We build assembly cells for small electrical goods, and people still do the picking, packing and pressing-in. We want our own table-mounted four-axis SCARA robot arm, to run from the servo cabinet that we already make.

1. Payload up to 6 kg, reach 500 mm from the first axis, vertical stroke 200 mm.
2. Work area: at least 240° of swing at full reach, and inward to a radius of 170 mm.
3. Speeds of at least 300°/s at the first joint, 330°/s at the second, 1,000 mm/s vertically and 1,800°/s for tool rotation.
4. Short pressing force of 350 N downward, at any reach.
5. Repeatability ±0.02 mm in the horizontal plane.
6. Our tables have four M8 holes on 150 x 150 mm, with a 6 mm dowel midway between the bolts on two opposite sides. The base, with its connectors, may take 190 x 300 mm. Nothing may rise above 650 mm. Mass at most 22 kg.
7. Our grippers clamp on a round 20 h7 end, 30 mm long, and a 12 mm bundle of lines must reach them along the tool's axis.
8. The cabinet gives 200 V for four servo drives, 800 W in all, and 24 V. Gripper services must be available on the outer arm: two 6 mm air tubes, one 4 mm tube, 15 signal wires and Ethernet.
9. ISO 10218-1. The load must stay up when power fails, and every axis must be movable by hand without drive power.
10. Running into an end stop at full speed may cost only cheap parts that are changed from outside.
11. Indoor use, IP20. No lubricant may reach the work.
12. Any motor must be replaceable with the robot bolted to its table.
13. 1,000 robots a year, at a works cost under US$3,500 each without the cabinet.

The designer's answer:

I start with the loads. The payload, a hollow shaft and its collars come to about 6.55 kg, so the lift holds 64 N at rest. Pressing is harder on the structure: 350 N at 500 mm is 175 N m of tilting at the shoulder, and 105 N m at an elbow 300 mm from the tool. For swinging I estimate an inertia of 3.3 kg m² about the shoulder with the arm straight, of which the payload alone is 6 × 0.5² = 1.5.

**Joints without play**

A planetary gearhead with 3 arc minutes of backlash would let the tool wander 0.44 mm at full reach, against ±0.02 mm allowed. I therefore take strain wave reducers with built-in crossed roller bearings, size 25 at the shoulder and 20 at the elbow. Small servos run to about 5,000 rpm. At 100:1 the elbow's 330°/s would need 5,500 rpm, and the shoulder's 300°/s all of the 5,000, so both get 80:1. The shoulder then reaches 345°/s at 4,600 rpm and the elbow 375°/s at 5,000.

The 800 W divides into 400 for the shoulder, 200 for the elbow and 100 each for lift and roll. The shoulder motor gives 1.27 × 80 = 102 N m before losses, so the reducer sets the limit: 63 N m rated, 137 peak. Peak torque brings 3.3 kg m² to full speed in about 0.15 s. The elbow has 34 and 74 N m.

**Where the 300 mm goes**

Equal links of 250 mm would fold closer, but the forearm has to hold the lift and roll drives. From the shaft to the roll motor I need 158 mm for one belt and 74 mm for another. Half of each motor adds 20 and 30 mm, which makes 282 mm to the elbow axis. So the forearm is 300 mm and the first arm 200.

Lift and roll share one bought shaft, a 20 mm ball screw spline with a 14 mm bore, a screw nut and a spline nut. Lifting the whole arm instead would make a motor carry more than 10 kg of structure on every stroke. With a 20 mm lead, 1,100 mm/s is 3,300 rpm at the screw nut. Driven directly, a 0.32 N m motor gives 2π × 0.32 / 0.02 = 100 N. A 36 to 54 tooth belt raises that to 151 N, and three times as much for short pushes, which I limit to 350 N. The motor then turns at 4,950 rpm.

Roll needs 15:1. A third strain wave reducer, hollow enough for the shaft, would be simple, but the cost aim rules it out. One belt stage from a 14-tooth pinion would need 210 teeth of 5 mm, a wheel 334 mm across. I use two stages, 24 to 105 and 14 to 48 teeth, with an intermediate shaft on two 6001 bearings. They give 0.32 × 15 = 4.8 N m before losses. Pressing with 350 N twists the shaft by only 1.1 N m. At 13 N m peak the roll belt carries 13 / 0.0382 = 340 N. Set to 200 N a span, its slack side keeps about 30 N. The reduction plate and both motor plates slide in slots, so no idlers are needed.

The shaft's length is a sum: 30 mm of grip, two 8 mm collars, 210 mm of travel, 162 mm over both buffers and all between them and 6 mm at the top, 424 in all. The upper collar sinks into a cup-shaped screw pulley. A stop on top of that pulley would stand 31 mm higher, and the shaft would grow by as much. An acetal ring in the cover runs on down into the cup, so that fingers stay off the belt when the shaft's top disappears.

**Structure and processes**

Milled from solid, the base alone would start as a block of about 18 kg. The base, first arm and forearm are sand castings in A356 with 6 mm walls. At 1,000 a year patterns are affordable, and three large die-casting tools are hard to justify under the cost aim. Casting asks for draft, fillets and raised pads, so that milling is mostly confined to seats and joint faces. The cover has a turret, a sloping roof and a snap-in ring, and is injection moulded in ABS, as is the guard tube on the turret. Panels are 1.9 mm laser-cut steel and the motor and reduction plates 4.76 mm. Pulleys, flanges and housings are turned from 6061-T6.

The shoulder motor hangs inside the base, which keeps the footprint small. To get it out, I put it on an 85 mm adapter that passes an 86 mm ledge, and the 62 mm wave generator passes a 63 mm bore in the flange. The drive is meant to come down and tip out through the rear window while the arm stays on. O-rings at both reducers' faces, at the adapter and at the shoulder motor hold the reducers' grease.

**Stops that give way**

At 345°/s the straight arm carries about 60 J. A soft 12 mm pin in a urethane sleeve, under the first arm, meets two hardened pins on the base. I expect it to bend at 8 to 10 kN. It pulls out from below. At the elbow a mild steel finger in a slot does the same at 3 to 4.5 kN, and comes off with two screws.

**Lines over the top**

Running thirteen lines through the joints would need hollow reducers with the motors beside them on belts. An outside conduit, from the base to a swivel on the forearm, costs less and leaves the motors in line. Under the swivel the lines hang in free loops of about 0.53 m. Cable good for 360° a metre takes 0.53 × 360 = 191° there, against the swivel's 190°. That leaves nothing for uneven twist, so the loops must grow or a cable for more twist be chosen, and its life tested. Keyed plugs at both ends let the harness be changed.

**Assembly**

The first arm with its reducer goes into the base, then the shoulder motor from below. The elbow reducer, forearm and elbow motor follow, then the shaft with its spline nut, the reduction with both belts, the roll motor, the screw nut and the lift drive. Bridge, harness, cover, upper collar with its buffer and the guard tube come next; the bottom plate and rear panel close the base. A 4 mm gauge pin sets both arm zeros.

**Check against the brief**

1. Met for a load centred on the shaft: 6 kg, 500 mm, and 210 mm between buffers.
2. Swing met at 266°. The inner radius is 152 mm at 153° of elbow, but with tubes in the top air ports it is missed on one side. The swivel sweeps over them, and I estimate that the elbow must stop near 140° with the shoulder straight (195 mm), and near 110° with the shoulder at 90° (298 mm). The air ports must move to an upright face below that sweep, where room has to be found.
3. Met: 345°/s, 375°/s, 1,100 mm/s and 2,000°/s. Roll also turns the screw nut's motor, so the last two aren't available together. The brief's own pair is: (3,000 + 300) × 1.5 = 4,950 rpm.
4. The lift drive gives 350 N. The reducer bearings under 175 and 105 N m are to be tested.
5. To be tested.
6. Met: the table's hole pattern, 170 x 262 mm with glands, 575 mm at the top of the stroke, and an estimated 18.5 kg. The conduit's crown is at 484 mm with the arm straight; its bow in folded poses is to be tested, and so is the bend of the gripper's lines in the 75 mm left above the shaft. At the bottom of the stroke the shaft's top lies 206 mm down in the guard tube, and these lines run in over its rim, which is rounded to only 0.8 mm: it needs a flared mouth, on which their wear is to be tested too.
7. Met: 20 h7, 30 mm of grip, 14 mm bore.
8. Met: 800 W, and all the services reach the forearm.
9. The lift brake holds 151 N against 64, and the roll brake keeps the shaft from screwing itself down. Both hold through belts: if the lift belt or either roll belt tears, the load falls. At rest the load pulls the lift belt with only 64 × 0.02 / (2π × 0.0258) = 8 N, the roll belts with less. All three must be renewed at set intervals, and the load set down or propped before anyone reaches under it. Whether that is enough stays open: the risk assessment must settle it, or brakes must act on the screw nut and the spline nut themselves. Shoulder and elbow have no brakes and can be pushed against their reducers' friction; a button frees lift and roll, but it needs the 24 V, and the shaft then drops. Once the 24 V fails too, moving these two by hand is missed. A battery must back up the button, and shorted windings on both motors must slow the drop, to a speed still to be measured. Both concern the cabinet: whether it has room for the battery, and drives that can short the windings, has to be settled with the buyer. The collar passes the turret's ring with 1 mm, which could crush a finger. A fixed tube, held on the turret by three screws, therefore encloses the collar's whole travel: it ends at 571 mm, and the collar rises to 569. Whether the conduit's bow stays clear of the tube in folded poses is to be tested. Roll has only a software limit. Conformity is to be tested.
10. To be tested. The shoulder's pin and the elbow's finger change from outside, and so does the lift's upper buffer. Lying in the cup, it would need the cover off. It therefore rides under the upper collar, 33 mm wide to the collar's 34, and comes off with it above the cover, once the collar's tube is unscrewed. The shaft must be propped first, as without that collar it has no lower stop.
11. Missed at the shaft: the reducers have O-rings at their faces, but nothing wipes the greased ball screw spline where it leaves the forearm above the work. A turning bellows from the forearm to the lower collar must enclose it; its folded length, which makes the shaft longer, and the joint that it turns on have to be worked out. The tightness of the reducers' bearings and IP20 are to be tested.
12. Met for the forearm's three motors, which come out upward once the cover and bridge are off. For the shoulder's it isn't shown. That drive is 141 mm long and has 142.5 mm of height under the ledge, but tipping it takes √(134.5² + 61²) = 148 mm, from the motor's lower edge to the wave generator's far rim. Under the ledge its top must therefore still stand in the bore as it tips, and the encoder board is in the way below. The path out through the rear window must be worked out, and the base made taller or the board moved if there is none; then it is to be tested.
13. Not costed: the works cost must be added up from quotes for 1,000 a year and held against the US$3,500 before release. Belts for the roll, sand castings, laser-cut plates and the outside conduit serve the aim.

The model that follows doesn't yet have the moved air ports, the guard tube's flared mouth, longer loops or a cable for more twist, a proven way out for the shoulder's motor, the battery, the shorted windings or the bellows. All hold up its release: those under 9 because hands are at risk, the rest because the brief can't be met without them.

design.py (build123d, millimetres) builds the pieces and their assembly, and ends with product, the parts list, where each made piece names the folder of its shop programs. Its other words: bodies: what moves as one, the first standing still; joins: how the copies of a body hold; joints: a tree, each at 0 in the pose drawn; holds_by: the pair that keeps a setting, or hand, or load; stops: copies that meet at the end of a range; couples: gears, screws, belts and cables; cables: drawn only; order: each copy with the way it comes from, and how far; show: about six seconds of the product at work; stands: false if it is held, hung or bolted down; mounted: what a wall, door or bench holds; in_place: wound, tied or threaded where it sits; yearly: how many are made in a year; spec: the ratings, loads, sizes and flows of such a product; drives: what moves each axis; tools: tool points with their payload; unit: two parts of one bought reducer or screw; tolerances: datums, sizes and fits that matter, by piece. Part 1 of 4:

FILE: design.py
"""Four-axis SCARA robot: 500 mm reach, 6 kg, 200 mm stroke."""

import functools
import math

from build123d import *


# Skeleton
ARM_REACH = 200
FOREARM_REACH = 300
ARM_Z = 174  # underside of the first arm
FOREARM_Z = 236  # underside of the forearm
SHOULDER_RANGE = 133
ELBOW_RANGE = 153
ROLL_RANGE = 360
SHAFT_TURN = 37.5  # where the flat of the tool end points

# Common sizes
WALL = 6  # of the sand castings
DRAFT = 1
POCKET_DRAFT = 1.5
CAST_FILLET = 3
SHEET = 1.9  # 14 gauge
PLATE = 4.76  # 3/16 inch
LEAD_IN = 0.5
REAMED = 0.2  # left in a hole for the reamer
PITCH = {3: 0.5, 4: 0.7, 5: 0.8, 6: 1, 8: 1.25}  # ISO 261
TAP_DRILL = {3: 2.5, 4: 3.3, 5: 4.2, 6: 5, 8: 6.8}
CLEARANCE = {3: 3.4, 4: 4.5, 5: 5.5, 6: 6.6, 8: 9}  # ISO 273
CAP_HEAD = {3: (5.5, 2.5), 4: (7, 3), 5: (8.5, 4), 6: (10, 5), 8: (13, 6)}  # ISO 4762: head, key
BUTTON_HEAD = {3: (5.7, 1.65, 2), 4: (7.6, 2.2, 2.5)}  # ISO 7380: head, height, key
CLINCH_NUT = {3: (4.2, 6.3, 1.5), 4: (5.4, 7.9, 2)}  # shank, body, height
LOCK_NUT = {12: (14, 4), 14: (17, 4), 16: (19, 2.8), 20: (24, 3), 22: (26, 2.5), 32: (36, 6)}  # across flats, height
CAP_CBORE, SUNK_HEAD = (7.5, 4.5), 8.96  # an M4 cap screw's counterbore, and the head of an ISO 10642 M4
WASHER_D, WASHER_T, TERMINAL_L = 9, 0.8, 17  # an M4 screw's washer, and a ring terminal
O_RING_CORD = 1.5
O_RING_GROOVE, O_RING_DEPTH = 2, 1.15
CIRCLIPS = {12: dict(groove=11.5, width=1.1, t=1, back=1.8, lug=3.3, gap=3.3), 20: dict(groove=19, width=1.3, t=1.2, back=2.6, lug=4, gap=3.6)}  # DIN 471
ZERO_PIN = 4  # a gauge pin through the first arm locks the shoulder or the elbow at zero while its encoder is set

# Base, about the shoulder axis on the floor
BASE_FRONT, BASE_REAR, BASE_HALF, BASE_CORNER = -74, 148.5, 67, 6
DECK_Z = 163
DECK_T = 8
SLOPE_X, SLOPE_ANGLE, SLOPE_BLEND = 34, 46.5, 14  # the slanting shoulder leaves the deck here
BASE_BEVEL = 2.8
COLUMN_R, COLUMN_TOP = 62, 173
FOOT_T, FOOT_HALF, FOOT_REAR = 11.5, 85, 150
FOOT_TOE = [(-57, 42, 0), (-35, FOOT_HALF, 16)]
FOOT_PITCH, FOOT_MIDDLE = 150, 55  # four M8 bolts on 150 x 150, a dowel between each pair
FOOT_PAD_W, FOOT_PAD_Z, FOOT_COVE = 22, 10.5, 2.5
FOOT_SEAT_D, FOOT_SEAT_Z = 16.5, 9  # for an M8 with its ISO 7089 washer
FOOT_DOWEL = 6
SOLE_DEPTH, SOLE_RIM, SOLE_NOTCH = 4.5, 2.5, 29  # recess for the bottom plate, open at the front
SILL_W, SILL_H = 11, 18  # flange round the bottom opening
SOLE_SCREWS = [(x, side * y) for x, y in ((-49, 43), (40, 60), (122, 60)) for side in (1, -1)]
LEDGE_Z, LEDGE_BORE, LEDGE_END = 147, 86, 82  # carries the motor flange
LEDGE_SPOT_D, LEDGE_SPOT = 13, 1.5
REAR_WALL_X, PANEL_X = 137, 144
WINDOW_W, WINDOW_H, PANEL_Z = 94, 110, 82
PANEL_W, PANEL_H, PANEL_CORNER = 118, 130, 7
PANEL_SCREWS = [(u, PANEL_Z + v) for u in (-53, 53) for v in (-55, 0, 55)]
CONDUIT_X, CONDUIT_D, CONDUIT_THREAD, CONDUIT_BORE = 122, 34.5, 32, 27  # size 29 conduit, M32 x 1.5
CONDUIT_SEAT_D, DECK_SPOT = 51, 1.5
SHOULDER_STOP_R, SHOULDER_STOP_ANGLE = 88.5, 36.5
STOP_PIN_D, STOP_PIN_OUT, HARD_PIN_L = 12, 8, 40  # ISO 8734
STOP_BOSS_R, STOP_BOSS_Z = 11, 126  # round each hardened pin
ZERO_NOTCH, ZERO_NOTCH_X = 5, -59  # in the column's rim
EARTH_BAR_X, EARTH_BAR_Y, EARTH_BAR_T, EARTH_BAR_RIM = 118, 40, 8, 6.35  # a cast bar inside the wall, with a bare face
EARTH_BAR_Z = (38, 50, 62)  # one screw each for the supply's earth, the rear panel's and the forearm's

# Rear panel, across and up as seen from behind
GLAND_U = -32
POWER_GLAND = dict(v=88, thread=20, flats=24, length=42, cable=13)
SIGNAL_GLAND = dict(v=56, thread=16, flats=20, length=38, cable=10)
CABLE_END_X, LEAD_INSIDE = 260, 14
REAR_AIR = [(-5, 100), (-5, 78), (-5, 56)]
REAR_ETHERNET, REAR_DSUB = (-28, 121), (22, 126)
EARTH_SCREW, EARTH_STUD = (-38, 35), (-16, 35)
DOOR_AT, DOOR_W, DOOR_H, DOOR_SCREW_PITCH = (27, 72), 30, 86, 74
HATCH_W, HATCH_H = 20, 61
HOLDER_W, HOLDER_L, HOLDER_FLOOR, HOLDER_WEB, HOLDER_SCREW_PITCH = 18, 58, 5, 1.5, 30
CELL_D, CELL_L = 14.5, 50.5  # ER14505
SCREEN_NUT_L, SCREEN_BRUSH = 10, 1.5

# Socket plates, at which the harness parts from the controller's cable and from the forearm's motors
# No kind's insert goes into another kind's socket; within a kind, a rib in one of four places tells the leads apart.
CONNECTORS = {"Power": (10, 10, "4 poles, 600 V 9 A"), "Signal": (13, 8, "8 poles, 250 V 5 A"), "User": (16, 7, "16 poles, 50 V 1 A"), "Network": (11.5, 9, "8 poles, screened, category 6")}
LEADS = {**{f"{axis} power": ("Power", code) for code, axis in enumerate(("shoulder", "elbow", "lift", "roll"))}, "brake line": ("Signal", 0),
         **{f"{axis} encoder": ("Signal", code) for code, axis in enumerate(("elbow", "lift", "roll"), 1)}, "user line": ("User", 0), "network line": ("Network", 0)}
CODE_RIB, CODE_PITCH = (1.2, 2), 1.7
CONNECTOR_PITCH, CONNECTOR_PLAY, CONNECTOR_BARB, CONNECTOR_PEG = 16, 0.3, 0.5, 3.5
CONNECTOR_IN, CONNECTOR_OUT, CONNECTOR_PLUG = 10, 5, 11  # a socket behind and before its plate's face, and its plug
SOCKET_POST_L = 60
BASE_SOCKETS = {lead: (column, row * CONNECTOR_PITCH) for column, leads in ((0, ("brake line", "roll power", "lift power", "elbow power", "shoulder power")), (22, ("network line", "user line")))
                for row, lead in enumerate(leads, -2)}
BASE_SOCKET_AT, BASE_SOCKET_POSTS = (-26, 88), [(-15.5, side * 18) for side in (1, -1)]
BASE_SOCKET_PLATE = [(-20, -42, 4), (35, -42, 4), (35, -6, 4), (11, -6, 2), (11, 42, 4), (-20, 42, 4)]
FOREARM_SOCKETS = {lead: (column, row * CONNECTOR_PITCH) for column, leads in ((-12, ("user line", "elbow power", "roll power", "lift power")), (12, ("network line", "elbow encoder", "roll encoder", "lift encoder")))
                   for row, lead in enumerate(leads, -2)}
FOREARM_SOCKET_X, FOREARM_SOCKET_POSTS = -17, [(side * 32, 0) for side in (1, -1)]
FOREARM_SOCKET_PLATE = [(25, -40, 5), (25, -12, 5), (37, -6, 5), (37, 6, 5), (22, 25, 5)]  # one side of it

# Boards
BOARD_T = 1.6
ENCODER_BOARD, ENCODER_BOARD_HOLES, ENCODER_BOARD_X, ENCODER_BOARD_POST = (70, 64), (61, 55), 88, 8
BRAKE_BOARD, BRAKE_BOARD_HOLES, BRAKE_BOARD_X, BRAKE_BOARD_POST = (26, 66), (17, 57), 35.5, 10
BOARD_CORNER, BOARD_HOLE, SOCKET_H = 2, 3.2, 8
ENCODER_SOCKETS = {"shoulder": (-22, 12), "elbow": (-22, -12), "lift": (-8, 12), "roll": (-8, -12), "signal": (10, -10), "cell": (22, 18)}
BRAKE_SOCKETS = {"supply": (-7, 13), "button": (-7, -13), "lift": (6, 18), "roll": (6, -18)}

# Hat-type strain wave reducers with crossed roller bearing, sizes 25 and 20
RATIO = 80
J1 = dict(od=110, length=34, ring=22, out_pcd=102, spline=85, width=10, in_pcd=77, screw=4, cup=63.5, race=89, seals=(66, 91), first_hole=0, to_motor=19)
J2 = dict(od=90, length=29, ring=19, out_pcd=82, spline=70, width=7.5, in_pcd=62, screw=3, cup=50.8, race=72, seals=(53, 73), first_hole=11.25, to_motor=14)
SPLINE_HOLES, OUTPUT_SCREWS, HAT_T, CUP_WALL = 16, 12, 3, 0.7
HUB_START, HUB_END = 8, 30.5  # of the wave generator, from the motor's face
KEY_W, KEY_L, KEY_AT, KEY_SUNK = 5, 16, 19, 3  # DIN 6885
END_WASHER_T = 1.5
FLANGE_D, FLANGE_T, FLANGE_RIM, FLANGE_PCD, FLANGE_SCREWS = 108, 14, 3, 97, 8
FLANGE_BORE, FLANGE_RECESS = 63, 4  # the wave generator passes the bore, so that the motor comes out downward and the arm stays on
FLANGE_DOWEL_ANGLE, FLANGE_DOWEL_PLAY = 22.5, 0.2
ADAPTER_D, ADAPTER_SPIGOT, ADAPTER_GROOVE = 85, 8, 3  # the motor's adapter passes the ledge; its spigot's length, and the groove's height on it
ADAPTER_HOLES = (3, 5, 11, 13)  # these of the spline's screws hold it too: they stand along the motor's flanks, in reach of the rear window
MOTOR_SEAL, ADAPTER_SEAL = 53, 60  # they keep the shoulder's grease from running down past the motor's pilot and the spigot
FLANGE_Z = COLUMN_TOP - FLANGE_T
ADAPTER_T = J1["to_motor"] - FLANGE_T + FLANGE_RECESS

# Servo motors with 60 and 40 mm frames
FRAME_60 = dict(side=60, flange=8, pcd=70, screw=5, pilot=50, shaft=14, reach=30, journal=17, neck=HUB_START, encoder=24, rotor=30)
FRAME_40 = dict(side=40, flange=5.5, pcd=46, screw=4, pilot=30, shaft=8, reach=25, journal=10, neck=3, encoder=22, rotor=20)
MOTOR_400 = dict(FRAME_60, length=105, brake=0)
MOTOR_200 = dict(FRAME_60, length=82, brake=0)
MOTOR_100 = dict(FRAME_40, length=108, brake=30)
SOCKET_OUT, SOCKET_BACK, SOCKET_Y = 2, 12, 6.2  # the sockets: height, from the ends of stator and encoder, off centre
PLUG = (9, 11, 18)  # right-angle motor plug
POWER_INSERT, ENCODER_INSERT = (8, 7), (10, 5.5)  # neither goes into the other's socket

# First arm, about the shoulder axis on its underside
ARM_T, ARM_R1, ARM_R2, ARM_EDGE = 50, 63, 54, 1.5
ARM_TOP_WALL, ARM_RING_R, ARM_PAD_Z, ARM_RIB, ARM_RIB_X, ARM_NOSE_X = 7, 68, 28, 5, -133, -239
ARM_SEAT_Z = COLUMN_TOP + J1["length"] - ARM_Z
ARM_PILOT, DIAPHRAGM_ROOM = 6, 1.5
ARM_HOLE_X = -60  # for the shoulder's gauge pin
ELBOW_ZERO_R, ZERO_GUIDE, ZERO_DEPTH = 53.5, 20, 8
ELBOW_SEAT_Z = 40
STOP_BAR_X, STOP_BAR_W, STOP_BAR_L, STOP_BAR_H, STOP_BAR_END, STOP_BAR_FILLET = 64.5, 11, 34, 9, 5, 4  # the elbow's stop, behind its axis
ARM_COVER_DEPTH, ARM_COVER_RIM, ARM_COVER_END = 2, 2.5, -63
ARM_COVER_SCREWS = [(-244, 0), *((x, side * y) for x, y in ((ARM_RIB_X, 48.5), (-69, 50)) for side in (1, -1))]
# The shoulder's buffer is a soft pin in a urethane sleeve. A run-in at full speed (60 J) bends it in its relief at 8 to 10 kN, and it is drawn and renewed
BUFFER_PIN_D, BUFFER_PIN_L, BUFFER_OUT, SLEEVE_T, BUFFER_RELIEF, BUFFER_BOSS_R, PULL_THREAD = 12, 50, 9.5, 3, (20, 8), 14, (6, 12)  # ISO 8733

# Forearm, about the elbow axis on its underside
SHAFT_X = -FOREARM_REACH
RIM_Z = 40
NOSE = (-373, 62.5)  # its tip and radius
FOREARM_SIDE = [(-55, 68.4, 150), (39, 40.3, 10), (43.5, 28.5, 3), (58, 28.5, 8.5)]  # x, y, corner radius
TUB_END = 38
DECK_LEVEL, REBATE_RIM = 38, 3  # top of the bosses and of the rebate for the cover
SKIRT_R, SKIRT_BORE, SKIRT_H = 50, 94, 8
SCREW_ROOM = 2  # over the heads on the elbow reducer
SPLINE_SEAT_Z = ARM_Z + ELBOW_SEAT_Z + J2["length"] - FOREARM_Z
MOTOR_SEAT_Z = SPLINE_SEAT_Z + J2["to_motor"]
SPLINE_CBORE = (6, 3.5)
MOTOR_SEAT_FRONT, PLATFORM_FRONT, SEAT_SUNK = -42, -32, 2
NOSE_SEAT_Z, NOSE_SEAT_R, NOSE_PAD, NOSE_PAD_R = 9, 38, 1, 42
# The elbow's buffer is a mild steel finger with a urethane pad on each side. A run-in at full speed (24 J) bends it at 3 to 4.5 kN, and it is unscrewed and renewed
FINGER_TIP, FINGER_ROOT, FINGER_END, FINGER_W, FINGER_T, FINGER_Z = -55, -85, -133, 12.5, 7.94, -2
FINGER_SCREWS, FINGER_PAD = [(-109, 0), (-125, 0)], (16, 4, 8)
FINGER_SLOT, FINGER_SEAT_W, FINGER_SEAT_H = 12.7, 40, 7  # the walls of its slot take the blow
FIXTURE_HOLE = (-95, 0)  # M6, for the mill
BOSS_R, RIB = 5, 5
COVER_SCREWS = [(x, side * y) for x, y in ((-319, 46), (-125, 59), (50, 20)) for side in (1, -1)]
ACCESSORY_HOLES = [(SHAFT_X + x, side * y) for x, y in ((-60, 25), (46, 48), (71, 48), (187, 60), (212, 60)) for side in (1, -1)]  # M4 in the underside
ACCESSORY_DEPTH = 6
POST_Z, FRONT_POST_X, SIDE_POST, SIDE_POST_L = 70, -349, (-240, 41), 18
DOWEL_D, DOWEL_L = 4, 12  # ISO 2338
PRESS, BEARING_PRESS, CASE_PRESS = 0.02, 0.006, 0.05  # the interference of a dowel, of a bearing's ring, and of a drawn case
FLANGE_PLAY, HOUSING_PLAY, SPIGOT_PLAY, PILOT_PLAY = 0.16, 0.06, 0.02, 0.06
NUT_PLAY = 0.4  # the screw nut finds its place on the shaft before its screws are tightened
BRIDGE_PAD, BRIDGE_PAD_Y, BRIDGE_PAD_IN, BRIDGE_SEAT_W = (-82, -55), 50, 45, 12.7
FOREARM_EARTH = [(-6, side * 38) for side in (1, -1)]  # one screw each for the harness's earth and the bridge's

# Ball screw spline 20 x 20
SHAFT_D, SHAFT_BORE, SHAFT_L, SHAFT_Z, LEAD = 20, 14, 424, 138, 20
TOOL_GRIP = 30
BALL_D, BALL_PCD = 3.2, 22  # of the spline
NUT_D, NUT_FLANGE_D, NUT_FLANGE_T, NUT_PCD, NUT_RING_L, NUT_CORE_D = 48, 64, 6, 56, 25, 39
SPLINE_NUT = dict(length=59, head=6, pcd=30)  # head: how far the turning part stands over the flange
SCREW_NUT = dict(length=45, head=7, pcd=31)
COLLAR_D, COLLAR_T, COLLAR_SLIT, COLLAR_TOP, COLLAR_TURN = 34, 8, 1.5, 6, -35
COLLAR_SCREW_X, COLLAR_SEAT, COLLAR_NOTCH = 13, 3.5, 5.6
BUMPER_D, BUMPER_T, BUMPER_SUNK = 30, 6, 3
THRUST_BORE, THRUST_D, THRUST_T, CUP_BUMPER_D = 25, 42, 6, 33  # the upper bumper, under its collar, lands on needles, so that it can't jam on the turning nut
SHROUD_D, SHROUD_L, SHROUD_END = 59, 43, 5
SHROUD_FLANGE_D, SHROUD_FLANGE_T, SHROUD_PCD = 80, 4, 68
BRACKET_T, BRACKET_HALF, BRACKET_END, FORK_HALF, FORK_X = 12, 47, -204, 23, -256
SHAFT_HOLE = 21.5  # in what turns round the shaft or stands still about it

# Belt drives, HTD 3M and 5M
HTD = {3: dict(land=0.38, back=0.8, depth=1.3, root=1, tip=0.3, tooth=[(0.4, 1.14), (0.8, 0.7), (1, 0)], newtons=160),
       5: dict(land=0.57, back=1.17, depth=2.2, root=1.6, tip=0.45, tooth=[(0.6, 1.94), (1.3, 1.2), (1.65, 0)], newtons=460)}
GROOVE_FLARE, GROOVE_RUN_OUT = 7, 15
LIFT_BELT = dict(pitch=3, width=9, teeth=92, large=54, small=36, z=128.5)
ROLL_BELT = dict(pitch=5, width=15, teeth=95, large=48, small=14, z=30)  # 340 N at the roll's peak torque; set to 200 N a span
MOTOR_BELT = dict(pitch=3, width=9, teeth=121, large=105, small=24, z=15.5)  # 84 N at the motor's peak; set to 50 N a span, which is 86 N on its shaft, 17 mm from its face
FACE_3M = 11
PULLEY_FACE, PULLEY_FLANGE, PULLEY_HUB, PULLEY_HUB_D = 10.3, 1.2, 7.5, 20  # of the motor pulleys
SHAFT_FLAT = 0.5
RIM_D, RIM_L = 46, 2  # the rim by which a pulley is centred on its nut
SPLINE_PULLEY_T, SPLINE_PULLEY_WEB, SPLINE_PULLEY_DISH = 17, 6, 58
BELT_SEAT, SPLINE_FLANGE_D, WHEEL_BOSS_D = 1.2, 80, 30  # the roll belt runs on a flange of one pulley and a boss of the other
CUP_BORE, CUP_FLOOR = 42.2, 8
WHEEL_WEB, WHEEL_DISH, SPIGOT_D, SPIGOT_L = 6, 86, 6, 4
WHEEL_FLANGE_D, WHEEL_FLANGE_T = 102, 1.5
WHEEL_PCD, WHEEL_SCREWS = 12, 6
PINION_L, JOURNAL_D = 16, 12
GUIDE_D, GUIDE_T, GUIDE_HUB_D, GUIDE_L = 30, 1.5, 16, 5
BEARING_D, BEARING_W, BEARING_GAP = 28, 8, 12  # 6001
HOUSING_D, HOUSING_FLANGE_D, HOUSING_FLANGE_T, HOUSING_PCD, HOUSING_PILOT = 36, 54, 5.5, 45, 2
SLOT_SLACK, SLOT_TAKE_UP, PULL_HOLE = 5, 3, 5  # a plate slides forward to take its belt, and is drawn back by a force gauge
REDUCTION_PLATE, REDUCTION_SLOTS, REDUCTION_Z = (-54.5, 51, 49.5), (85, 88, -2.5), 40  # the slots' pitches and their middle
REDUCTION_PULL, REDUCTION_NOTCH = 82, (4, 22)  # the notch lets the roll motor come forward
MOTOR_PLATE, MOTOR_SLOTS = (47, 75), (24, 62)
ROLL_PLATE_Z = 28
BLOCK_L, BLOCK_W, BLOCK_H = 35, 10, 35  # two of them carry the lift motor, and its heat into the casting

# Cover, about the elbow axis on the forearm's rim
COVER_WALL, COVER_H, COVER_DRAFT, COVER_REAR_LEAN = 2.5, 148, 2, 9
COVER_PLAN = [(-361.5, 39, 39), (-308, 39, 2), (-307, 52.5, 8.5), (-137, 59.8, 8.5), (-130.5, 53, 1), (-56, 55.5, 150), (42, 29.5, 12)]
KNEE_X, ROOF_SLOPE, KNEE_R = -183, 22, 90
ROOF_NOSE, ROOF_SIDE = (-186, 32), (250, 51, 0)  # plan of the sloping roof inside its bevel, from the knee
BEVEL_ANGLE, COVER_EDGE = 42, 3
TURRET, TURRET_DRAFT = [(33, 119), (22.3, 134.5)], 3  # radius and height of its two steps
RING_D, RING_BORE, RING_LIP, RING_BARB = 38, 36, 1.2, 0.4
WELL_D, WELL_GAP = 39.2, 1.5  # the ring runs on down into the screw pulley, and shuts off the drives when the shaft's top sinks in
BELT_RELIEF = (40.5, 1)  # under the foot, over the roll belt
GUARD_FOOT, GUARD_STEP, GUARD_BORE, GUARD_WALL, GUARD_DRAFT = 46.2, 17.5, 37, 1.8, 0.5  # a fixed tube on the turret's lower step, in which the upper collar travels
GUARD_FLANGE_D, GUARD_FLANGE_T, GUARD_PCD, GUARD_BOSS_R = 65, 2.5, 57, 4
GUARD_INSERT_D, GUARD_INSERT_L = 4.6, 5  # M3, pressed into the cover from inside
OPENING_PLAN = [(-115, 42, 5), (-53, 42, 135), (21, 23, 4)]
TOP_SCREWS = [(x, side * y) for x, y in ((-121, 33), (9, 25)) for side in (1, -1)]
EAR_R = 5.5
COVER_FLANGE_T, TRIM_T, COVER_PLAY = RIM_Z - DECK_LEVEL, 2, 0.4
PLUG_WINDOW, COVER_HOLE = (40, 42), 5.2

# Top panel and its bridge, in the forearm
TOP_Z = RIM_Z + COVER_H - COVER_WALL
TOP_PLAN = [(-128, 44, 4), (-56, 46, 140), (22.5, 26, 4)]
TOP_AIR = [(-98, 29), (-80, 18), (-62, 7)]
AIR_TUBES = (6, 4, 6)
BUTTON_AT, BUTTON_D, BUTTON_H, BUTTON_THREAD, BUTTON_TRAVEL = (-58, -25), 29.5, 14, 22, 2
SPARE_PORT_AT, ETHERNET_THREAD = (-55, 29), 16
SWIVEL_X, SWIVEL_RISE, SWIVEL_BEND, SWIVEL_REACH, SWIVEL_TUBE = -14, 45, 25, 52, 33.5
CONDUIT_BEND, CONDUIT_GRIP, FITTING_H = 160, 20, 40
INSERT_T = 8  # of the seal that holds the harness in the base's fitting
AIR_OUT, AIR_IN, ETHERNET_OUT, ETHERNET_IN, BUTTON_IN, DSUB_IN = 19, 16, 4.5, 16, 24, 9  # how far the fittings stand out and reach in
BEND_R = 2
BRIDGE_X, BRIDGE_HALF, BRIDGE_ARCH, BRIDGE_LINTEL = -39, 42, 30, 19
CHEEK_X, CHEEK_LOW, CHEEK_TOP, CHEEK_POST = -87, 30, 176, 10  # its cheeks rise past the arch, end in posts under the panel, and bear the conduit's pull
BRIDGE_FOOT_HALF, BRIDGE_HEEL_X = 55.5, -50
TAB_HALF, TAB_X, TAB_DROP, DSUB_DROP, ETHERNET_DROP = 20, 22.5, 62, 30, 50  # the user's plugs lie below the swivel's sweep, and their tab shuts the cover's window
BRIDGE_STUD = (-76, 52)
TIE_AT, TIE_LOOP, TIE_SLOT = (-80, 129), 16, (5, 2.5)  # every line of the harness is first held here
# Between swivel and tie each half of the harness hangs in a free loop. Its corners: x, the middle between the halves, the way from there to each, and z
LOOP_CORNERS = [(-47, -7, 8, 151), (-66, -14, 8, 151), (-106, -14, 8, 151), (-140, 0, 14, 174), (-195, 0, 42, 168), (-195, 0, 45, 60), (-150, 0, 46, 60), (-116, 0, 32, 74), (-49, 0, 31, 74), (-49, 0, 31, TIE_AT[1])]
LOOP_R, LOOP_LAY, LOOP_POINTS = 27, 330, 20
TIE_W, TIE_T, TIE_HEAD = 3.6, 1.2, (4.6, 6.2, 6.4)
DSUB_CUTOUT, DSUB_PITCH, DSUB_HOLE, JACK_H = (20.5, 11.4), 25, 3.2, 4  # DE-15 mounted from behind, IEC 60807

# Screws: standard, size and length. Cap screws are of class 12.9, and those of the drives are set with thread lock. DIN 6900 has a captive washer.
SCREWS = {
    "Shoulder motor screw": ("ISO4762", 5, 16), "Shoulder spline screw": ("ISO4762", 4, 12), "Shoulder ring screw": ("ISO4762", 4, 30), "Flange screw": ("ISO4762", 6, 20),
    "Elbow motor screw": ("ISO4762", 5, 16), "Elbow spline screw": ("ISO4762", 3, 16), "Elbow ring screw": ("ISO4762", 3, 25), "End screw, thread lock": ("ISO4762", 4, 10),
    "Bottom screw": ("ISO7380", 4, 8), "Rear screw": ("ISO7380", 4, 8), "Door screw": ("ISO7380", 3, 6), "Holder screw": ("ISO7380", 3, 6),
    "Earth screw": ("ISO7380", 4, 8), "Encoder board screw": ("ISO7380", 3, 6), "Brake board screw": ("ISO7380", 3, 6), "Arm cover screw": ("ISO7380", 4, 8),
    "Spline nut screw": ("ISO4762", 4, 12), "Screw nut screw": ("ISO4762", 4, 16), "Shroud screw": ("ISO4762", 4, 12), "Spline pulley screw": ("ISO4762", 4, 12),
    "Cup screw": ("ISO4762", 4, 10), "Post screw": ("ISO4762", 5, 20), "Collar screw": ("ISO4762", 3, 12), "Wheel screw": ("ISO4762", 3, 12), "Housing screw": ("ISO4762", 4, 10),
    "Lift motor screw": ("ISO4762", 4, 10), "Roll motor screw": ("ISO4762", 4, 10), "Lift plate screw": ("DIN6900", 4, 50), "Roll plate screw": ("DIN6900", 4, 12),
    "Reduction plate screw": ("DIN6900", 4, 12), "Set screw": ("ISO4026", 4, 5), "Bridge screw, thread lock": ("ISO4762", 4, 10), "Cover screw": ("ISO7380", 4, 12), "Top screw": ("ISO7380", 4, 8),
    "Socket plate screw": ("ISO7380", 4, 8), "Bond screw": ("DIN6900", 4, 8), "Adapter screw": ("ISO4762", 4, 25), "Finger screw": ("ISO10642", 4, 16),
    "Guard screw": ("ISO7380", 3, 10),
}

UP = (Align.CENTER, Align.CENTER, Align.MIN)
DOWN = (Align.CENTER, Align.CENTER, Align.MAX)
FLIP = Rot(180, 0, 0)


def tan(degrees):
    return math.tan(math.radians(degrees))


def polar(r, degrees, x=0):
    return x + r * math.cos(math.radians(degrees)), r * math.sin(math.radians(degrees))


def bolt_circle(pcd, count, start=0, x=0):
    return [polar(pcd / 2, start + k * 360 / count, x) for k in range(count)]


def grid(dx, dy, x=0):
    return [(x + a * dx / 2, b * dy / 2) for a, b in ((-1, -1), (1, -1), (1, 1), (-1, 1))]


def at_level(points, z):
    return [(x, y, z) for x, y in points]


def both_sides(half):
    """A symmetric plan from the corners of one side."""
    return [(x, -y, r) for x, y, r in half] + [(x, y, r) for x, y, r in half[::-1] if y]


def inset(corners, by):
    """The corners (x, y, radius) of an anticlockwise plan, moved inward."""
    moved = []
    for before, (x, y, r), after in zip(corners[-1:] + corners[:-1], corners, corners[1:] + corners[:1]):
        u, v = Vector(x - before[0], y - before[1]).normalized(), Vector(after[0] - x, after[1] - y).normalized()
        shift = Vector(-u.Y - v.Y, u.X + v.X) * (by / (1 + u.dot(v)))
        moved.append((x + shift.X, y + shift.Y, max(r - math.copysign(1, u.cross(v).Z) * by, 0.5) if r else 0))
    return moved


def corner_arcs(corners):
    """Start, middle and end of the arc at each corner."""
    arcs = []
    for before, (x, y, r), after in zip(corners[-1:] + corners[:-1], corners, corners[1:] + corners[:1]):
        p, u, v = Vector(x, y), Vector(before[0] - x, before[1] - y).normalized(), Vector(after[0] - x, after[1] - y).normalized()
        half = math.radians(u.get_angle(v)) / 2
        arcs.append((p + u * (r / math.tan(half)), p + (u + v).normalized() * (r / math.sin(half) - r), p + v * (r / math.tan(half))))
    return arcs


def outline(corners):
    """A face from corners (x, y, radius)."""
    arcs, edges = corner_arcs(corners), []
    for (start, middle, end), (following, _, _) in zip(arcs, arcs[1:] + arcs[:1]):
        if (start - end).length > 1e-6:
            edges.append(Edge.make_three_point_arc(start, middle, end))
        if (end - following).length > 1e-6:
            edges.append(Edge.make_line(end, following))
    return Face(Wire(edges))


def lofted(lower, z0, upper, z1):
    return Solid.make_loft([Pos(0, 0, z) * outline(plan).outer_wire() for plan, z in ((lower, z0), (upper, z1))], ruled=True)


def drafted(corners, z0, z1, draft):
    """A plan at z0, drawn up or down to z1, narrowing by the draft."""
    return lofted(corners, z0, inset(corners, abs(z1 - z0) * tan(draft)), z1)


def rounded_box(w, h, r, x=0, y=0):
    return [(x + u, y + v, r) for u, v in grid(w, h)]


def round_ended(x0, r0, x1, r1):
    """A plan with two round ends on the x axis, joined by their tangents."""
    lean = math.asin((r1 - r0) / (x1 - x0))
    return both_sides([(x0 - r0, r0 * math.tan(math.pi / 4 - lean / 2), r0), (x1 + r1, r1 * math.tan(math.pi / 4 + lean / 2), r1)])


def round_nosed(tip, r, side):
    """A symmetric plan whose round nose runs tangent into the corners of one side."""
    x, y = side[0][0] - tip - r, side[0][1]
    lean = math.atan2(y, x) - math.asin(r / math.hypot(x, y))
    return both_sides([(tip, r * math.tan(math.pi / 4 - lean / 2), r), *side])


def on_line(a, b, x):
    return a[1] + (b[1] - a[1]) * (x - a[0]) / (b[0] - a[0])


def turned(*profile):
    """A solid about z from corners (r, z) or (r, z, radius)."""
    return Solid.revolve(Plane.XZ * outline([(*corner, 0)[:3] for corner in profile]), 360, Axis.Z)


def creases(part, above):
    """The edges above a height at which two faces meet at an angle."""
    normals = {}
    for face in part.faces():
        for edge in face.edges():
            normals.setdefault(edge, []).append(face.normal_at(edge @ 0.5))
    return [edge for edge, (a, *b) in normals.items() if b and a.get_angle(b[0]) > 3 and (edge @ 0.5).Z > above]


def drill_point(d):
    return d / 2 / tan(59)


def drill_depth(size, thread):
    return thread + 2 * PITCH[size]


def tapped_hole(size, thread):
    """A blind tapped hole from z = 0 downward, with the end of its core hole."""
    core, deep = TAP_DRILL[size] / 2, drill_depth(size, thread)
    return turned((0, 0), (size / 2, 0), (size / 2, -thread), (core, -thread), (core, -deep), (0, -deep - drill_point(2 * core)))


def seat_bore(d, depth):
    """A bore from z = 0 downward, with a lead-in."""
    return turned((0, 0), (d / 2 + LEAD_IN, 0), (d / 2, -LEAD_IN), (d / 2, -depth), (0, -depth))


def drilled_hole(d, depth):
    """A blind hole from z = 0 downward, with the drill's point."""
    return turned((0, 0), (d / 2, 0), (d / 2, -depth), (0, -depth - drill_point(d)))


def reamed_hole(d, depth):
    """A blind reamed hole from z = 0 downward, with the end of its core hole."""
    core = round(d) - REAMED
    return turned((0, 0), (d / 2, 0), (d / 2, -depth), (core / 2, -depth), (core / 2, -depth - 1), (0, -depth - 1 - drill_point(core)))


def cast_boss(r, height):
    """A drafted boss of top radius r that stands on z = 0 with a fillet."""
    foot = r + height * tan(POCKET_DRAFT)
    return turned((0, -1), (foot + CAST_FILLET, -1), (foot + CAST_FILLET, 0), (foot, 0, CAST_FILLET), (r, height), (0, height))


def cast_rib(a, b, width, z0, z1):
    """A drafted, round-ended rib from a to b, of that width at z1."""
    along = Vector(*b) - Vector(*a)
    plan = round_ended(0, width / 2, along.length, width / 2)
    return Pos(*a) * Rot(0, 0, math.degrees(math.atan2(along.Y, along.X))) * drafted(plan, z1, z0, -POCKET_DRAFT)


def pitch_radius(belt, wheel):
    return belt[wheel] * belt["pitch"] / (2 * math.pi)


def tip_radius(belt, wheel):
    return pitch_radius(belt, wheel) - HTD[belt["pitch"]]["land"]


def centres(belt):
    """The distance between the pulleys at which the belt is taut."""
    r1, r2, c = pitch_radius(belt, "large"), pitch_radius(belt, "small"), belt["teeth"] * belt["pitch"] / 3
    for _ in range(30):
        lean = math.asin((r1 - r2) / c)
        c = (belt["teeth"] * belt["pitch"] - math.pi * (r1 + r2) - 2 * lean * (r1 - r2)) / (2 * math.cos(lean))
    return c


# Places that follow from the sizes
BASE_PLAN = both_sides([(BASE_FRONT, BASE_HALF, BASE_HALF), (BASE_REAR, BASE_HALF, BASE_CORNER)])
SOLE_PLAN = both_sides([(BASE_FRONT + SOLE_RIM, BASE_HALF - SOLE_RIM, BASE_HALF - SOLE_RIM), (PANEL_X - SOLE_RIM, BASE_HALF - SOLE_RIM, 10)])
SILL_PLAN = both_sides([(BASE_FRONT + SILL_W, BASE_HALF - SILL_W, BASE_HALF - SILL_W), (REAR_WALL_X - 3, BASE_HALF - SILL_W, SILL_W)])
PANEL_PLAN = rounded_box(PANEL_W, PANEL_H, PANEL_CORNER, 0, PANEL_Z)
FOOT_BOLTS = grid(FOOT_PITCH, FOOT_PITCH, FOOT_MIDDLE)
FOOT_DOWELS = [(FOOT_MIDDLE, side * FOOT_PITCH / 2) for side in (1, -1)]
SHOULDER_STOPS = [polar(SHOULDER_STOP_R, side * SHOULDER_STOP_ANGLE) for side in (1, -1)]
REAR = Plane(origin=(PANEL_X, 0, 0), x_dir=(0, 1, 0), z_dir=(1, 0, 0))
DOOR_SCREWS = [(0, side * DOOR_SCREW_PITCH / 2) for side in (1, -1)]
HOLDER_SCREWS = [(0, side * HOLDER_SCREW_PITCH / 2) for side in (1, -1)]
ARM_PLAN = round_ended(-ARM_REACH, ARM_R2, 0, ARM_R1)
FLANGE_DOWEL = polar(FLANGE_PCD / 2, FLANGE_DOWEL_ANGLE)
EARTH_BAR = Plane.YZ.offset(EARTH_BAR_X)
EARTH_BAR_SCREWS = [(EARTH_BAR_Y, z) for z in EARTH_BAR_Z]
ELBOW_ZERO = (ELBOW_ZERO_R - ARM_REACH, 0)
COUNTER_X = SHAFT_X + centres(ROLL_BELT)
ROLL_MOTOR_X = COUNTER_X + centres(MOTOR_BELT)
LIFT_MOTOR_X = SHAFT_X + centres(LIFT_BELT)
REDUCTION_SCREWS = [(COUNTER_X + x, y) for x, y in grid(*REDUCTION_SLOTS)]
BRACKET_TOP = POST_Z + BRACKET_T
LIFT_PLATE_Z = BRACKET_TOP + BLOCK_H
SPLINE_NUT_TOP = NOSE_SEAT_Z + NUT_FLANGE_T + SPLINE_NUT["head"]
SCREW_NUT_TOP = BRACKET_TOP + NUT_FLANGE_T + SCREW_NUT["head"]
CUP_H = LIFT_BELT["z"] + FACE_3M / 2 - SCREW_NUT_TOP
PINION_Z = SPLINE_NUT_TOP + BELT_SEAT
WHEEL_T = BELT_SEAT + FACE_3M + WHEEL_FLANGE_T
BEARING_Z = PINION_L + GUIDE_L  # above the pinion's lower face
JOURNAL_END = BEARING_Z + 2 * BEARING_W + BEARING_GAP
POST_SCREWS = [(FRONT_POST_X, 0), *((SIDE_POST[0] - SIDE_POST_L / 2, side * SIDE_POST[1]) for side in (1, -1))]
POST_DOWELS = [(SIDE_POST[0] + SIDE_POST_L / 2, side * SIDE_POST[1]) for side in (1, -1)]
BRIDGE_SCREWS = [(x, side * BRIDGE_PAD_Y) for x in BRIDGE_PAD for side in (1, -1)]
SHROUD_SCREWS = bolt_circle(SHROUD_PCD, 3, 30)
FOREARM_PLAN = round_nosed(*NOSE, FOREARM_SIDE)
REBATE_PLAN = inset(FOREARM_PLAN, REBATE_RIM)
LOWER_COLLAR_Z = SHAFT_Z + TOOL_GRIP
UPPER_COLLAR_Z = SHAFT_Z + SHAFT_L - COLLAR_TOP - COLLAR_T
LOWER_BUMPER_Z = -NOSE_PAD - SHROUD_L + BUMPER_SUNK - BUMPER_T
LIFT_UP = FOREARM_Z + LOWER_BUMPER_Z - LOWER_COLLAR_Z - COLLAR_T
CUP_BUMPER_Z = SCREW_NUT_TOP + CUP_FLOOR + THRUST_T
LIFT_DOWN = FOREARM_Z + CUP_BUMPER_Z + BUMPER_T - UPPER_COLLAR_Z
RING_L = RIM_Z + TURRET[1][1] - CUP_BUMPER_Z - BUMPER_T - WELL_GAP
GUARD_H = UPPER_COLLAR_Z + COLLAR_T + LIFT_UP + 2 - FOREARM_Z - RIM_Z - TURRET[0][1]
GUARD_SCREWS = bolt_circle(GUARD_PCD, 3, 60)
# Each line's diameter and its place in the conduit: toward the inside of the arch, and across
HARNESS = {name: (d, *(round(v, 1) for v in polar(r, angle))) for name, d, r, angle in (
    ("user line", 6, 3.8, 0), ("air 1", 6, 3.8, 120), ("air 3", 6, 3.8, 240), ("roll encoder", 4.5, 9.8, 0), ("lift encoder", 4.5, 9.8, 36), ("elbow encoder", 4.5, 9.8, 72), ("earth", 2.5, 9.8, 108),
    ("air 2", 4, 9.8, 144), ("network line", 5, 9.8, 180), ("brake line", 4, 9.8, 216), ("lift power", 4.5, 9.8, 252), ("elbow power", 5, 9.8, 288), ("roll power", 4.5, 9.8, 324))}
SHELF_Z = TOP_Z - SHEET
DSUB_Z, ETHERNET_Z = SHELF_Z - DSUB_DROP, SHELF_Z - ETHERNET_DROP
BEND_OUT = BEND_R + SHEET
WALL_HALF = BRIDGE_HALF - BEND_OUT
DSUB_SCREWS = [(side * DSUB_PITCH / 2, 0) for side in (1, -1)]
SET_SCREW_Z = PULLEY_FACE / 2 + PULLEY_FLANGE + PULLEY_HUB / 2


# ---------------------------------------------------------------- Base

def base_side(by=0):
    """The base's deck and slanting shoulder, seen from the side."""
    front, rear = BASE_FRONT - 10, BASE_REAR + 10
    return inset([(front, -20, 0), (rear, -20, 0), (rear, DECK_Z, 0), (SLOPE_X, DECK_Z, SLOPE_BLEND), (front, DECK_Z - (SLOPE_X - front) * tan(SLOPE_ANGLE), 0)], by)


def column(z0, z1, wall=0, edge=0):
    return turned((0, z0), *((COLUMN_R - wall + (COLUMN_TOP - z) * tan(DRAFT), z, edge) for z in (z0, z1)), (0, z1))


def feet_plan():
    return both_sides([*FOOT_TOE, (FOOT_REAR, FOOT_HALF, 9), (FOOT_REAR, BASE_HALF - 1, 0), (BASE_REAR - BASE_CORNER, BASE_HALF - 2 * BASE_CORNER, 0)])


@functools.cache
def base_skin():
    with BuildPart() as feet:
        add(drafted(feet_plan(), 0, FOOT_T, POCKET_DRAFT))
        fillet(feet.faces().sort_by(Axis.Z)[-1].edges(), 1)
        with Locations(*at_level([(x, math.copysign(FOOT_HALF, y)) for x, y in FOOT_BOLTS], FOOT_PAD_Z)):
            Box(FOOT_PAD_W, 2 * (FOOT_HALF - BASE_HALF - 1), FOOT_T, align=UP, mode=Mode.SUBTRACT)
    with BuildPart() as cove:  # between the feet and the wall
        add(drafted(inset(BASE_PLAN, 0.1), 0, 2 * FOOT_T, DRAFT))
        add(drafted(inset(BASE_PLAN, -FOOT_COVE - 0.5), 0, FOOT_T - 0.1, DRAFT))
        fillet(cove.faces().filter_by(Axis.Z).sort_by(Axis.Z)[1].inner_wires()[0].edges(), FOOT_COVE)
        add(drafted(inset(feet_plan(), 1.5), 1, FOOT_T + 2 * FOOT_COVE, POCKET_DRAFT), mode=Mode.INTERSECT)
    with BuildPart() as skin:
        add(drafted(BASE_PLAN, 0, DECK_Z + 1, DRAFT))
        with BuildSketch(Plane.XZ):
            add(outline(base_side()))
        extrude(amount=FOOT_HALF, both=True, mode=Mode.INTERSECT)
        top = [edge for face in skin.faces() if face.normal_at().Z > 0.5 for edge in face.edges()]
        chamfer([edge for edge in top if top.count(edge) == 1], BASE_BEVEL)
        add(column(SILL_H, COLUMN_TOP))
        flank = skin.faces().filter_by(GeomType.CONE).sort_by(SortBy.AREA)[-1]
        fillet([edge for edge in flank.edges() if edge.bounding_box().max.Z < DECK_Z + 1], CAST_FILLET)  # blend at the column's root
        add([feet.part, cove.part])
    return skin.part


def earth_bar_plan(inner, outer):
    """Between those two y, as seen from behind."""
    low, *_, high = EARTH_BAR_Z
    return rounded_box(outer - inner, high - low + 2 * EARTH_BAR_RIM, EARTH_BAR_RIM, (inner + outer) / 2, (low + high) / 2)


@functools.cache
def base_room():
    """The inside of the base, with its bottom opening and rear window"""
    ceiling = DECK_Z - DECK_T
    plan = both_sides([(BASE_FRONT + WALL, BASE_HALF - WALL, BASE_HALF - WALL), (REAR_WALL_X + 1, BASE_HALF - WALL, 8)])
    with BuildPart() as room:
        add(drafted(inset(plan, SILL_H * tan(DRAFT)), SILL_H, ceiling, DRAFT))
        with BuildSketch(Plane.XZ):
            add(outline(base_side(WALL + 1)))
            add(outline([(BASE_FRONT, LEDGE_Z, 0), (LEDGE_END, LEDGE_Z, 8), (LEDGE_END + 2 * DECK_T, DECK_Z, 0), (BASE_FRONT, DECK_Z, 0)]), mode=Mode.SUBTRACT)
        extrude(amount=FOOT_HALF, both=True, mode=Mode.INTERSECT)
        fillet(creases(room.part, 0), CAST_FILLET)
        with Locations(*SHOULDER_STOPS):  # bosses for the stop pins, and the earth bar
            add(turned((0, STOP_BOSS_Z), (STOP_BOSS_R, STOP_BOSS_Z, CAST_FILLET), (STOP_BOSS_R + (DECK_Z - STOP_BOSS_Z) * tan(POCKET_DRAFT), DECK_Z), (0, DECK_Z)), mode=Mode.SUBTRACT)
        add(EARTH_BAR * drafted(inset(earth_bar_plan(EARTH_BAR_Y - EARTH_BAR_RIM, BASE_HALF), 1), SEAT_SUNK, -EARTH_BAR_T, -POCKET_DRAFT), mode=Mode.SUBTRACT)
        fillet([edge for edge in creases(room.part, 0) if edge.bounding_box().min.Y > BASE_HALF - 2 * WALL and edge.center().Z < STOP_BOSS_Z - WALL], CAST_FILLET)
        add(column(SILL_H + 2 * CAST_FILLET, LEDGE_Z, WALL, CAST_FILLET))
        add(drafted(SILL_PLAN, -1, SILL_H, POCKET_DRAFT))
        add(REAR * drafted(rounded_box(WINDOW_W, WINDOW_H, 10, 0, PANEL_Z), REAR_WALL_X - PANEL_X - 3, BASE_REAR - PANEL_X + 1, -POCKET_DRAFT))
    return room.part


def make_base():
    with BuildPart() as base:
        add(base_skin())
        add(base_room(), mode=Mode.SUBTRACT)
        # seat of the motor flange
        with Locations((0, 0, COLUMN_TOP)):
            add(seat_bore(FLANGE_D, FLANGE_T), mode=Mode.SUBTRACT)
        with Locations((0, 0, FLANGE_Z)):
            add(seat_bore(LEDGE_BORE, FLANGE_Z - LEDGE_Z + 1), mode=Mode.SUBTRACT)
            with Locations(FLANGE_DOWEL):
                add(drilled_hole(DOWEL_D + FLANGE_DOWEL_PLAY, DOWEL_L / 2 + 1), mode=Mode.SUBTRACT)
        with Locations(*at_level(bolt_circle(FLANGE_PCD, FLANGE_SCREWS), LEDGE_Z + LEDGE_SPOT)):
            Cylinder(CLEARANCE[6] / 2, FLANGE_Z - LEDGE_Z, align=UP, mode=Mode.SUBTRACT)
            Cylinder(LEDGE_SPOT_D / 2, 2 * LEDGE_SPOT, align=DOWN, mode=Mode.SUBTRACT)
        with BuildSketch(Plane.XY.offset(COLUMN_TOP)), Locations((ZERO_NOTCH_X - ZERO_NOTCH, 0)):  # for the gauge pin
            SlotCenterToCenter(2 * ZERO_NOTCH, ZERO_PIN)
        extrude(amount=-ZERO_NOTCH, mode=Mode.SUBTRACT)
        # deck: conduit fitting, and the stop pins with a hole to drive each out by
        with Locations((CONDUIT_X, 0, DECK_Z - DECK_SPOT)):
            Cylinder(CONDUIT_SEAT_D / 2, 2 * DECK_SPOT, align=UP, mode=Mode.SUBTRACT)
            Cylinder(CONDUIT_THREAD / 2, DECK_T + 6, align=DOWN, mode=Mode.SUBTRACT)
        with Locations(*at_level(SHOULDER_STOPS, DECK_Z)):
            add(reamed_hole(STOP_PIN_D - PRESS, HARD_PIN_L - STOP_PIN_OUT), mode=Mode.SUBTRACT)
            Cylinder(CLEARANCE[6] / 2, DECK_Z - STOP_BOSS_Z, align=DOWN, mode=Mode.SUBTRACT)
        # feet
        with Locations(*at_level(FOOT_BOLTS, FOOT_SEAT_Z)):
            Cylinder(FOOT_SEAT_D / 2, FOOT_T, align=UP, mode=Mode.SUBTRACT)
            Cylinder(CLEARANCE[8] / 2, FOOT_T, align=DOWN, mode=Mode.SUBTRACT)
        with Locations(*FOOT_DOWELS):
            Cylinder(FOOT_DOWEL / 2, FOOT_T, align=UP, mode=Mode.SUBTRACT)
        # recess for the bottom plate, and its notch at the front
        with BuildSketch():
            add(outline(SOLE_PLAN))
        extrude(amount=SOLE_DEPTH, mode=Mode.SUBTRACT)
        with BuildSketch(Plane.YZ.offset(BASE_FRONT)):
            Trapezoid(2 * SOLE_NOTCH, SOLE_DEPTH, 45, align=(Align.CENTER, Align.MIN))
        extrude(amount=2 * SILL_W, mode=Mode.SUBTRACT)
        with Locations(*(Pos(x, y, SOLE_DEPTH) * FLIP for x, y in SOLE_SCREWS)):
            add(tapped_hole(4, 8), mode=Mode.SUBTRACT)
        # seat of the rear panel
        with BuildSketch(REAR):
            add(outline(inset(PANEL_PLAN, -0.5)))
        extrude(amount=WALL, mode=Mode.SUBTRACT)
        with Locations(*(REAR.location * Pos(u, v) for u, v in PANEL_SCREWS)):
            Cylinder(2, PANEL_X - REAR_WALL_X + 3, align=DOWN, mode=Mode.SUBTRACT)
        # face and threads of the earth bar
        with BuildSketch(EARTH_BAR):
            add(outline(earth_bar_plan(0, EARTH_BAR_Y + EARTH_BAR_RIM)))
        extrude(amount=SEAT_SUNK, mode=Mode.SUBTRACT)
        with Locations(*(EARTH_BAR.location * Pos(u, v) for u, v in EARTH_BAR_SCREWS)):
            Cylinder(2, EARTH_BAR_T, align=DOWN, mode=Mode.SUBTRACT)
    return base.part


def sheet_plate(plan, thickness, holes=(), cutouts=()):
    """A flat plate from its plan, round holes (points, diameter) and plans of cut-outs."""
    with BuildPart() as plate:
        with BuildSketch():
            add(outline(plan))
            for points, d in holes:
                with Locations(*points):
                    Circle(d / 2, mode=Mode.SUBTRACT)
            for cutout in cutouts:
                add(outline(cutout), mode=Mode.SUBTRACT)
        extrude(amount=thickness)
    return plate.part


def make_bottom_plate():
    return sheet_plate(inset(SOLE_PLAN, 0.5), SHEET, [(SOLE_SCREWS, CLEARANCE[4]), (grid(*ENCODER_BOARD_HOLES, ENCODER_BOARD_X), CLINCH_NUT[3][0])])


def air_thread(tube):
    return tube + 8


def panel_hole(thread):
    return thread + 0.4


def dsub_cutout(u, v):
    """It lets the plug's shell in, and runs out into the holes of the jack screws."""
    (w, h), ear = (size / 2 for size in DSUB_CUTOUT), DSUB_HOLE / 2
    end = DSUB_PITCH / 2 + ear
    return [(u + x, v + y, r) for x, y, r in both_sides([(-end, ear, ear), (-w, ear, 0.5), (-w, h, 2), (w, h, 2), (w, ear, 0.5), (end, ear, ear)])]


def make_rear_panel():
    (du, dv), (su, sv) = DOOR_AT, BASE_SOCKET_AT
    holes = [(PANEL_SCREWS + [(su + u, sv + v) for u, v in BASE_SOCKET_POSTS], CLEARANCE[4]), ([REAR_ETHERNET], panel_hole(ETHERNET_THREAD)), ([EARTH_SCREW], CLINCH_NUT[4][0]), ([EARTH_STUD], 4),
             ([(du + u, dv + v) for u, v in DOOR_SCREWS], CLINCH_NUT[3][0]),
             *(([(GLAND_U, gland["v"])], panel_hole(gland["thread"])) for gland in (POWER_GLAND, SIGNAL_GLAND)),
             *(([place], panel_hole(air_thread(tube))) for place, tube in zip(REAR_AIR, AIR_TUBES))]
    return sheet_plate(PANEL_PLAN, SHEET, holes, [rounded_box(HATCH_W, HATCH_H, 2, du, dv), dsub_cutout(*REAR_DSUB)])


def connector_size(lead):
    return CONNECTORS[LEADS[lead][0]][:2]


def socket_cutouts(sockets):
    return [rounded_box(*(side + CONNECTOR_PLAY for side in connector_size(lead)), 0.3, x, y) for lead, (x, y) in sockets.items()]


def make_base_socket_plate():
    return sheet_plate(BASE_SOCKET_PLATE, SHEET, [(BASE_SOCKET_POSTS, CLEARANCE[4])], socket_cutouts(BASE_SOCKETS))

def make_forearm_socket_plate():
    plan = FOREARM_SOCKET_PLATE + [(-x, y, r) for x, y, r in FOREARM_SOCKET_PLATE[::-1]]
    return sheet_plate(plan, SHEET, [(FOREARM_SOCKET_POSTS, CLEARANCE[4])], socket_cutouts(FOREARM_SOCKETS))


def make_battery_door():
    return sheet_plate(rounded_box(DOOR_W, DOOR_H, 5), SHEET, [(DOOR_SCREWS + HOLDER_SCREWS, CLEARANCE[3])])


def make_encoder_board():
    return sheet_plate(rounded_box(*ENCODER_BOARD, BOARD_CORNER), BOARD_T, [(grid(*ENCODER_BOARD_HOLES), BOARD_HOLE)])


def make_brake_board():
    return sheet_plate(rounded_box(*BRAKE_BOARD, BOARD_CORNER), BOARD_T, [(grid(*BRAKE_BOARD_HOLES), BOARD_HOLE)])


def spline_holes(unit):
    return bolt_circle(unit["in_pcd"], SPLINE_HOLES, unit["first_hole"])


def shoulder_screws(through_adapter):
    return [point for k, point in enumerate(spline_holes(J1)) if (k in ADAPTER_HOLES) == through_adapter]


def seal_groove(bore, z0, z1):
    return turned((bore / 2, z0), (bore / 2 + O_RING_GROOVE, z0), (bore / 2 + O_RING_GROOVE, z1), (bore / 2, z1))


def output_screws(unit, x=0):
    return bolt_circle(unit["out_pcd"], OUTPUT_SCREWS, 15, x)


def motor_screws(frame, x=0):
    return bolt_circle(frame["pcd"], 4, 45, x)


def make_motor_flange():
    r, bore, recess, seat, top = (FLANGE_D - FLANGE_PLAY) / 2, FLANGE_BORE / 2, LEDGE_BORE / 2, J1["spline"] / 2, FLANGE_T + FLANGE_RIM
    with BuildPart() as flange:
        add(turned((recess, 0), (r - LEAD_IN, 0), (r, LEAD_IN), (r, top - LEAD_IN), (r - LEAD_IN, top), (seat + LEAD_IN, top), (seat, top - LEAD_IN),
                   (seat, FLANGE_T), (bore, FLANGE_T), (bore, FLANGE_RECESS + 2 * LEAD_IN), (bore + LEAD_IN, FLANGE_RECESS), (recess, FLANGE_RECESS)))
        with Locations(*spline_holes(J1)):
            Cylinder(CLEARANCE[4] / 2, FLANGE_T, align=UP, mode=Mode.SUBTRACT)
        with Locations(*at_level(shoulder_screws(False), FLANGE_RECESS)):
            Cylinder(CAP_CBORE[0] / 2, CAP_CBORE[1], align=UP, mode=Mode.SUBTRACT)
        with Locations(*bolt_circle(FLANGE_PCD, FLANGE_SCREWS)):
            Hole(3)
        with Locations(Pos(*FLANGE_DOWEL) * FLIP):
            add(reamed_hole(DOWEL_D - PRESS, DOWEL_L / 2 + 1), mode=Mode.SUBTRACT)
    return flange.part


def make_motor_adapter():
    r, pilot, spigot, top, groove = ADAPTER_D / 2, FRAME_60["pilot"] / 2, (FLANGE_BORE - PILOT_PLAY) / 2, ADAPTER_T + ADAPTER_SPIGOT, ADAPTER_T + ADAPTER_GROOVE
    with BuildPart() as adapter:
        add(turned((pilot + LEAD_IN, 0), (r - LEAD_IN, 0), (r, LEAD_IN), (r, ADAPTER_T - LEAD_IN), (r - LEAD_IN, ADAPTER_T), (spigot, ADAPTER_T), (spigot, top - LEAD_IN), (spigot - LEAD_IN, top),
                   (pilot, top), (pilot, LEAD_IN)))
        add(seal_groove(MOTOR_SEAL, 0, O_RING_DEPTH), mode=Mode.SUBTRACT)
        add(seal_groove(FLANGE_BORE - 2 * O_RING_DEPTH, groove, groove + O_RING_GROOVE), mode=Mode.SUBTRACT)
        with Locations(*shoulder_screws(True)):
            Hole(CLEARANCE[4] / 2)
        with Locations(*motor_screws(FRAME_60)):
            Hole(FRAME_60["screw"] / 2)
    return adapter.part


# ---------------------------------------------------------------- First arm

def arm_plan(z, by=0):
    """The arm's plan at a height, which narrows toward its underside."""
    return inset(ARM_PLAN, by + (ARM_T - z) * tan(DRAFT))


def arm_cover_plan(by=0):
    nose, tail = arm_plan(0, ARM_COVER_RIM)[:-3:-1]
    return inset(both_sides([nose, (ARM_COVER_END, on_line(nose, tail, ARM_COVER_END), 8)]), by)


def arm_pockets():
    """Plans and depths of the hollows between the ribs"""
    nose, tail = arm_plan(0, WALL)[:-3:-1]
    front, rear, rib, boss = ARM_RIB_X - ARM_RIB / 2, ARM_RIB_X + ARM_RIB / 2, ARM_RIB / 2, BUFFER_BOSS_R
    under_elbow = both_sides([(ARM_NOSE_X, on_line(nose, tail, ARM_NOSE_X), 36), (front, on_line(nose, tail, front), 10)])
    beside_rib = [(rear, rib, 5), (-SHOULDER_STOP_R - boss - 5, rib, 5), (-SHOULDER_STOP_R - boss / 2, boss, 5), (-ARM_RING_R, boss, 5), (-ARM_RING_R, on_line(nose, tail, -ARM_RING_R), 18), (rear, on_line(nose, tail, rear), 10)]
    return [(under_elbow, ARM_PAD_Z), (beside_rib, ARM_T - ARM_TOP_WALL), ([(x, -y, r) for x, y, r in beside_rib[::-1]], ARM_T - ARM_TOP_WALL)]


def cast_pocket(plan, mouth, floor, stock):
    """A drafted hollow with a filleted floor; its plan holds at the mouth, and it runs on through the stock."""
    way = math.copysign(1, floor - mouth)
    with BuildPart() as pocket:
        add(drafted(inset(plan, -stock * tan(POCKET_DRAFT)), mouth - way * stock, floor, POCKET_DRAFT))
        fillet(pocket.faces().sort_by(Axis.Z)[-1 if way > 0 else 0].edges(), CAST_FILLET)
    return pocket.part


@functools.cache
def arm_casting(stock=0):
    """The casting, with that much stock on its underside."""
    with BuildPart() as arm:
        add(lofted(arm_plan(-stock), -stock, arm_plan(ARM_T), ARM_T))
        fillet(arm.faces().sort_by(Axis.Z)[-1].edges(), ARM_EDGE)
        for plan, depth in arm_pockets():
            add(cast_pocket(plan, 0, depth, stock), mode=Mode.SUBTRACT)
        add(drafted(rounded_box(STOP_BAR_W, STOP_BAR_L, STOP_BAR_END, STOP_BAR_X - ARM_REACH), ARM_T, ARM_T + STOP_BAR_H, POCKET_DRAFT))  # stop of the elbow
        fillet(arm.faces().sort_by(Axis.Z)[-1].edges(), 1)
        fillet(arm.faces().filter_by(Axis.Z).sort_by(Axis.Z)[-2].inner_wires()[0].edges(), STOP_BAR_FILLET)
    return arm.part
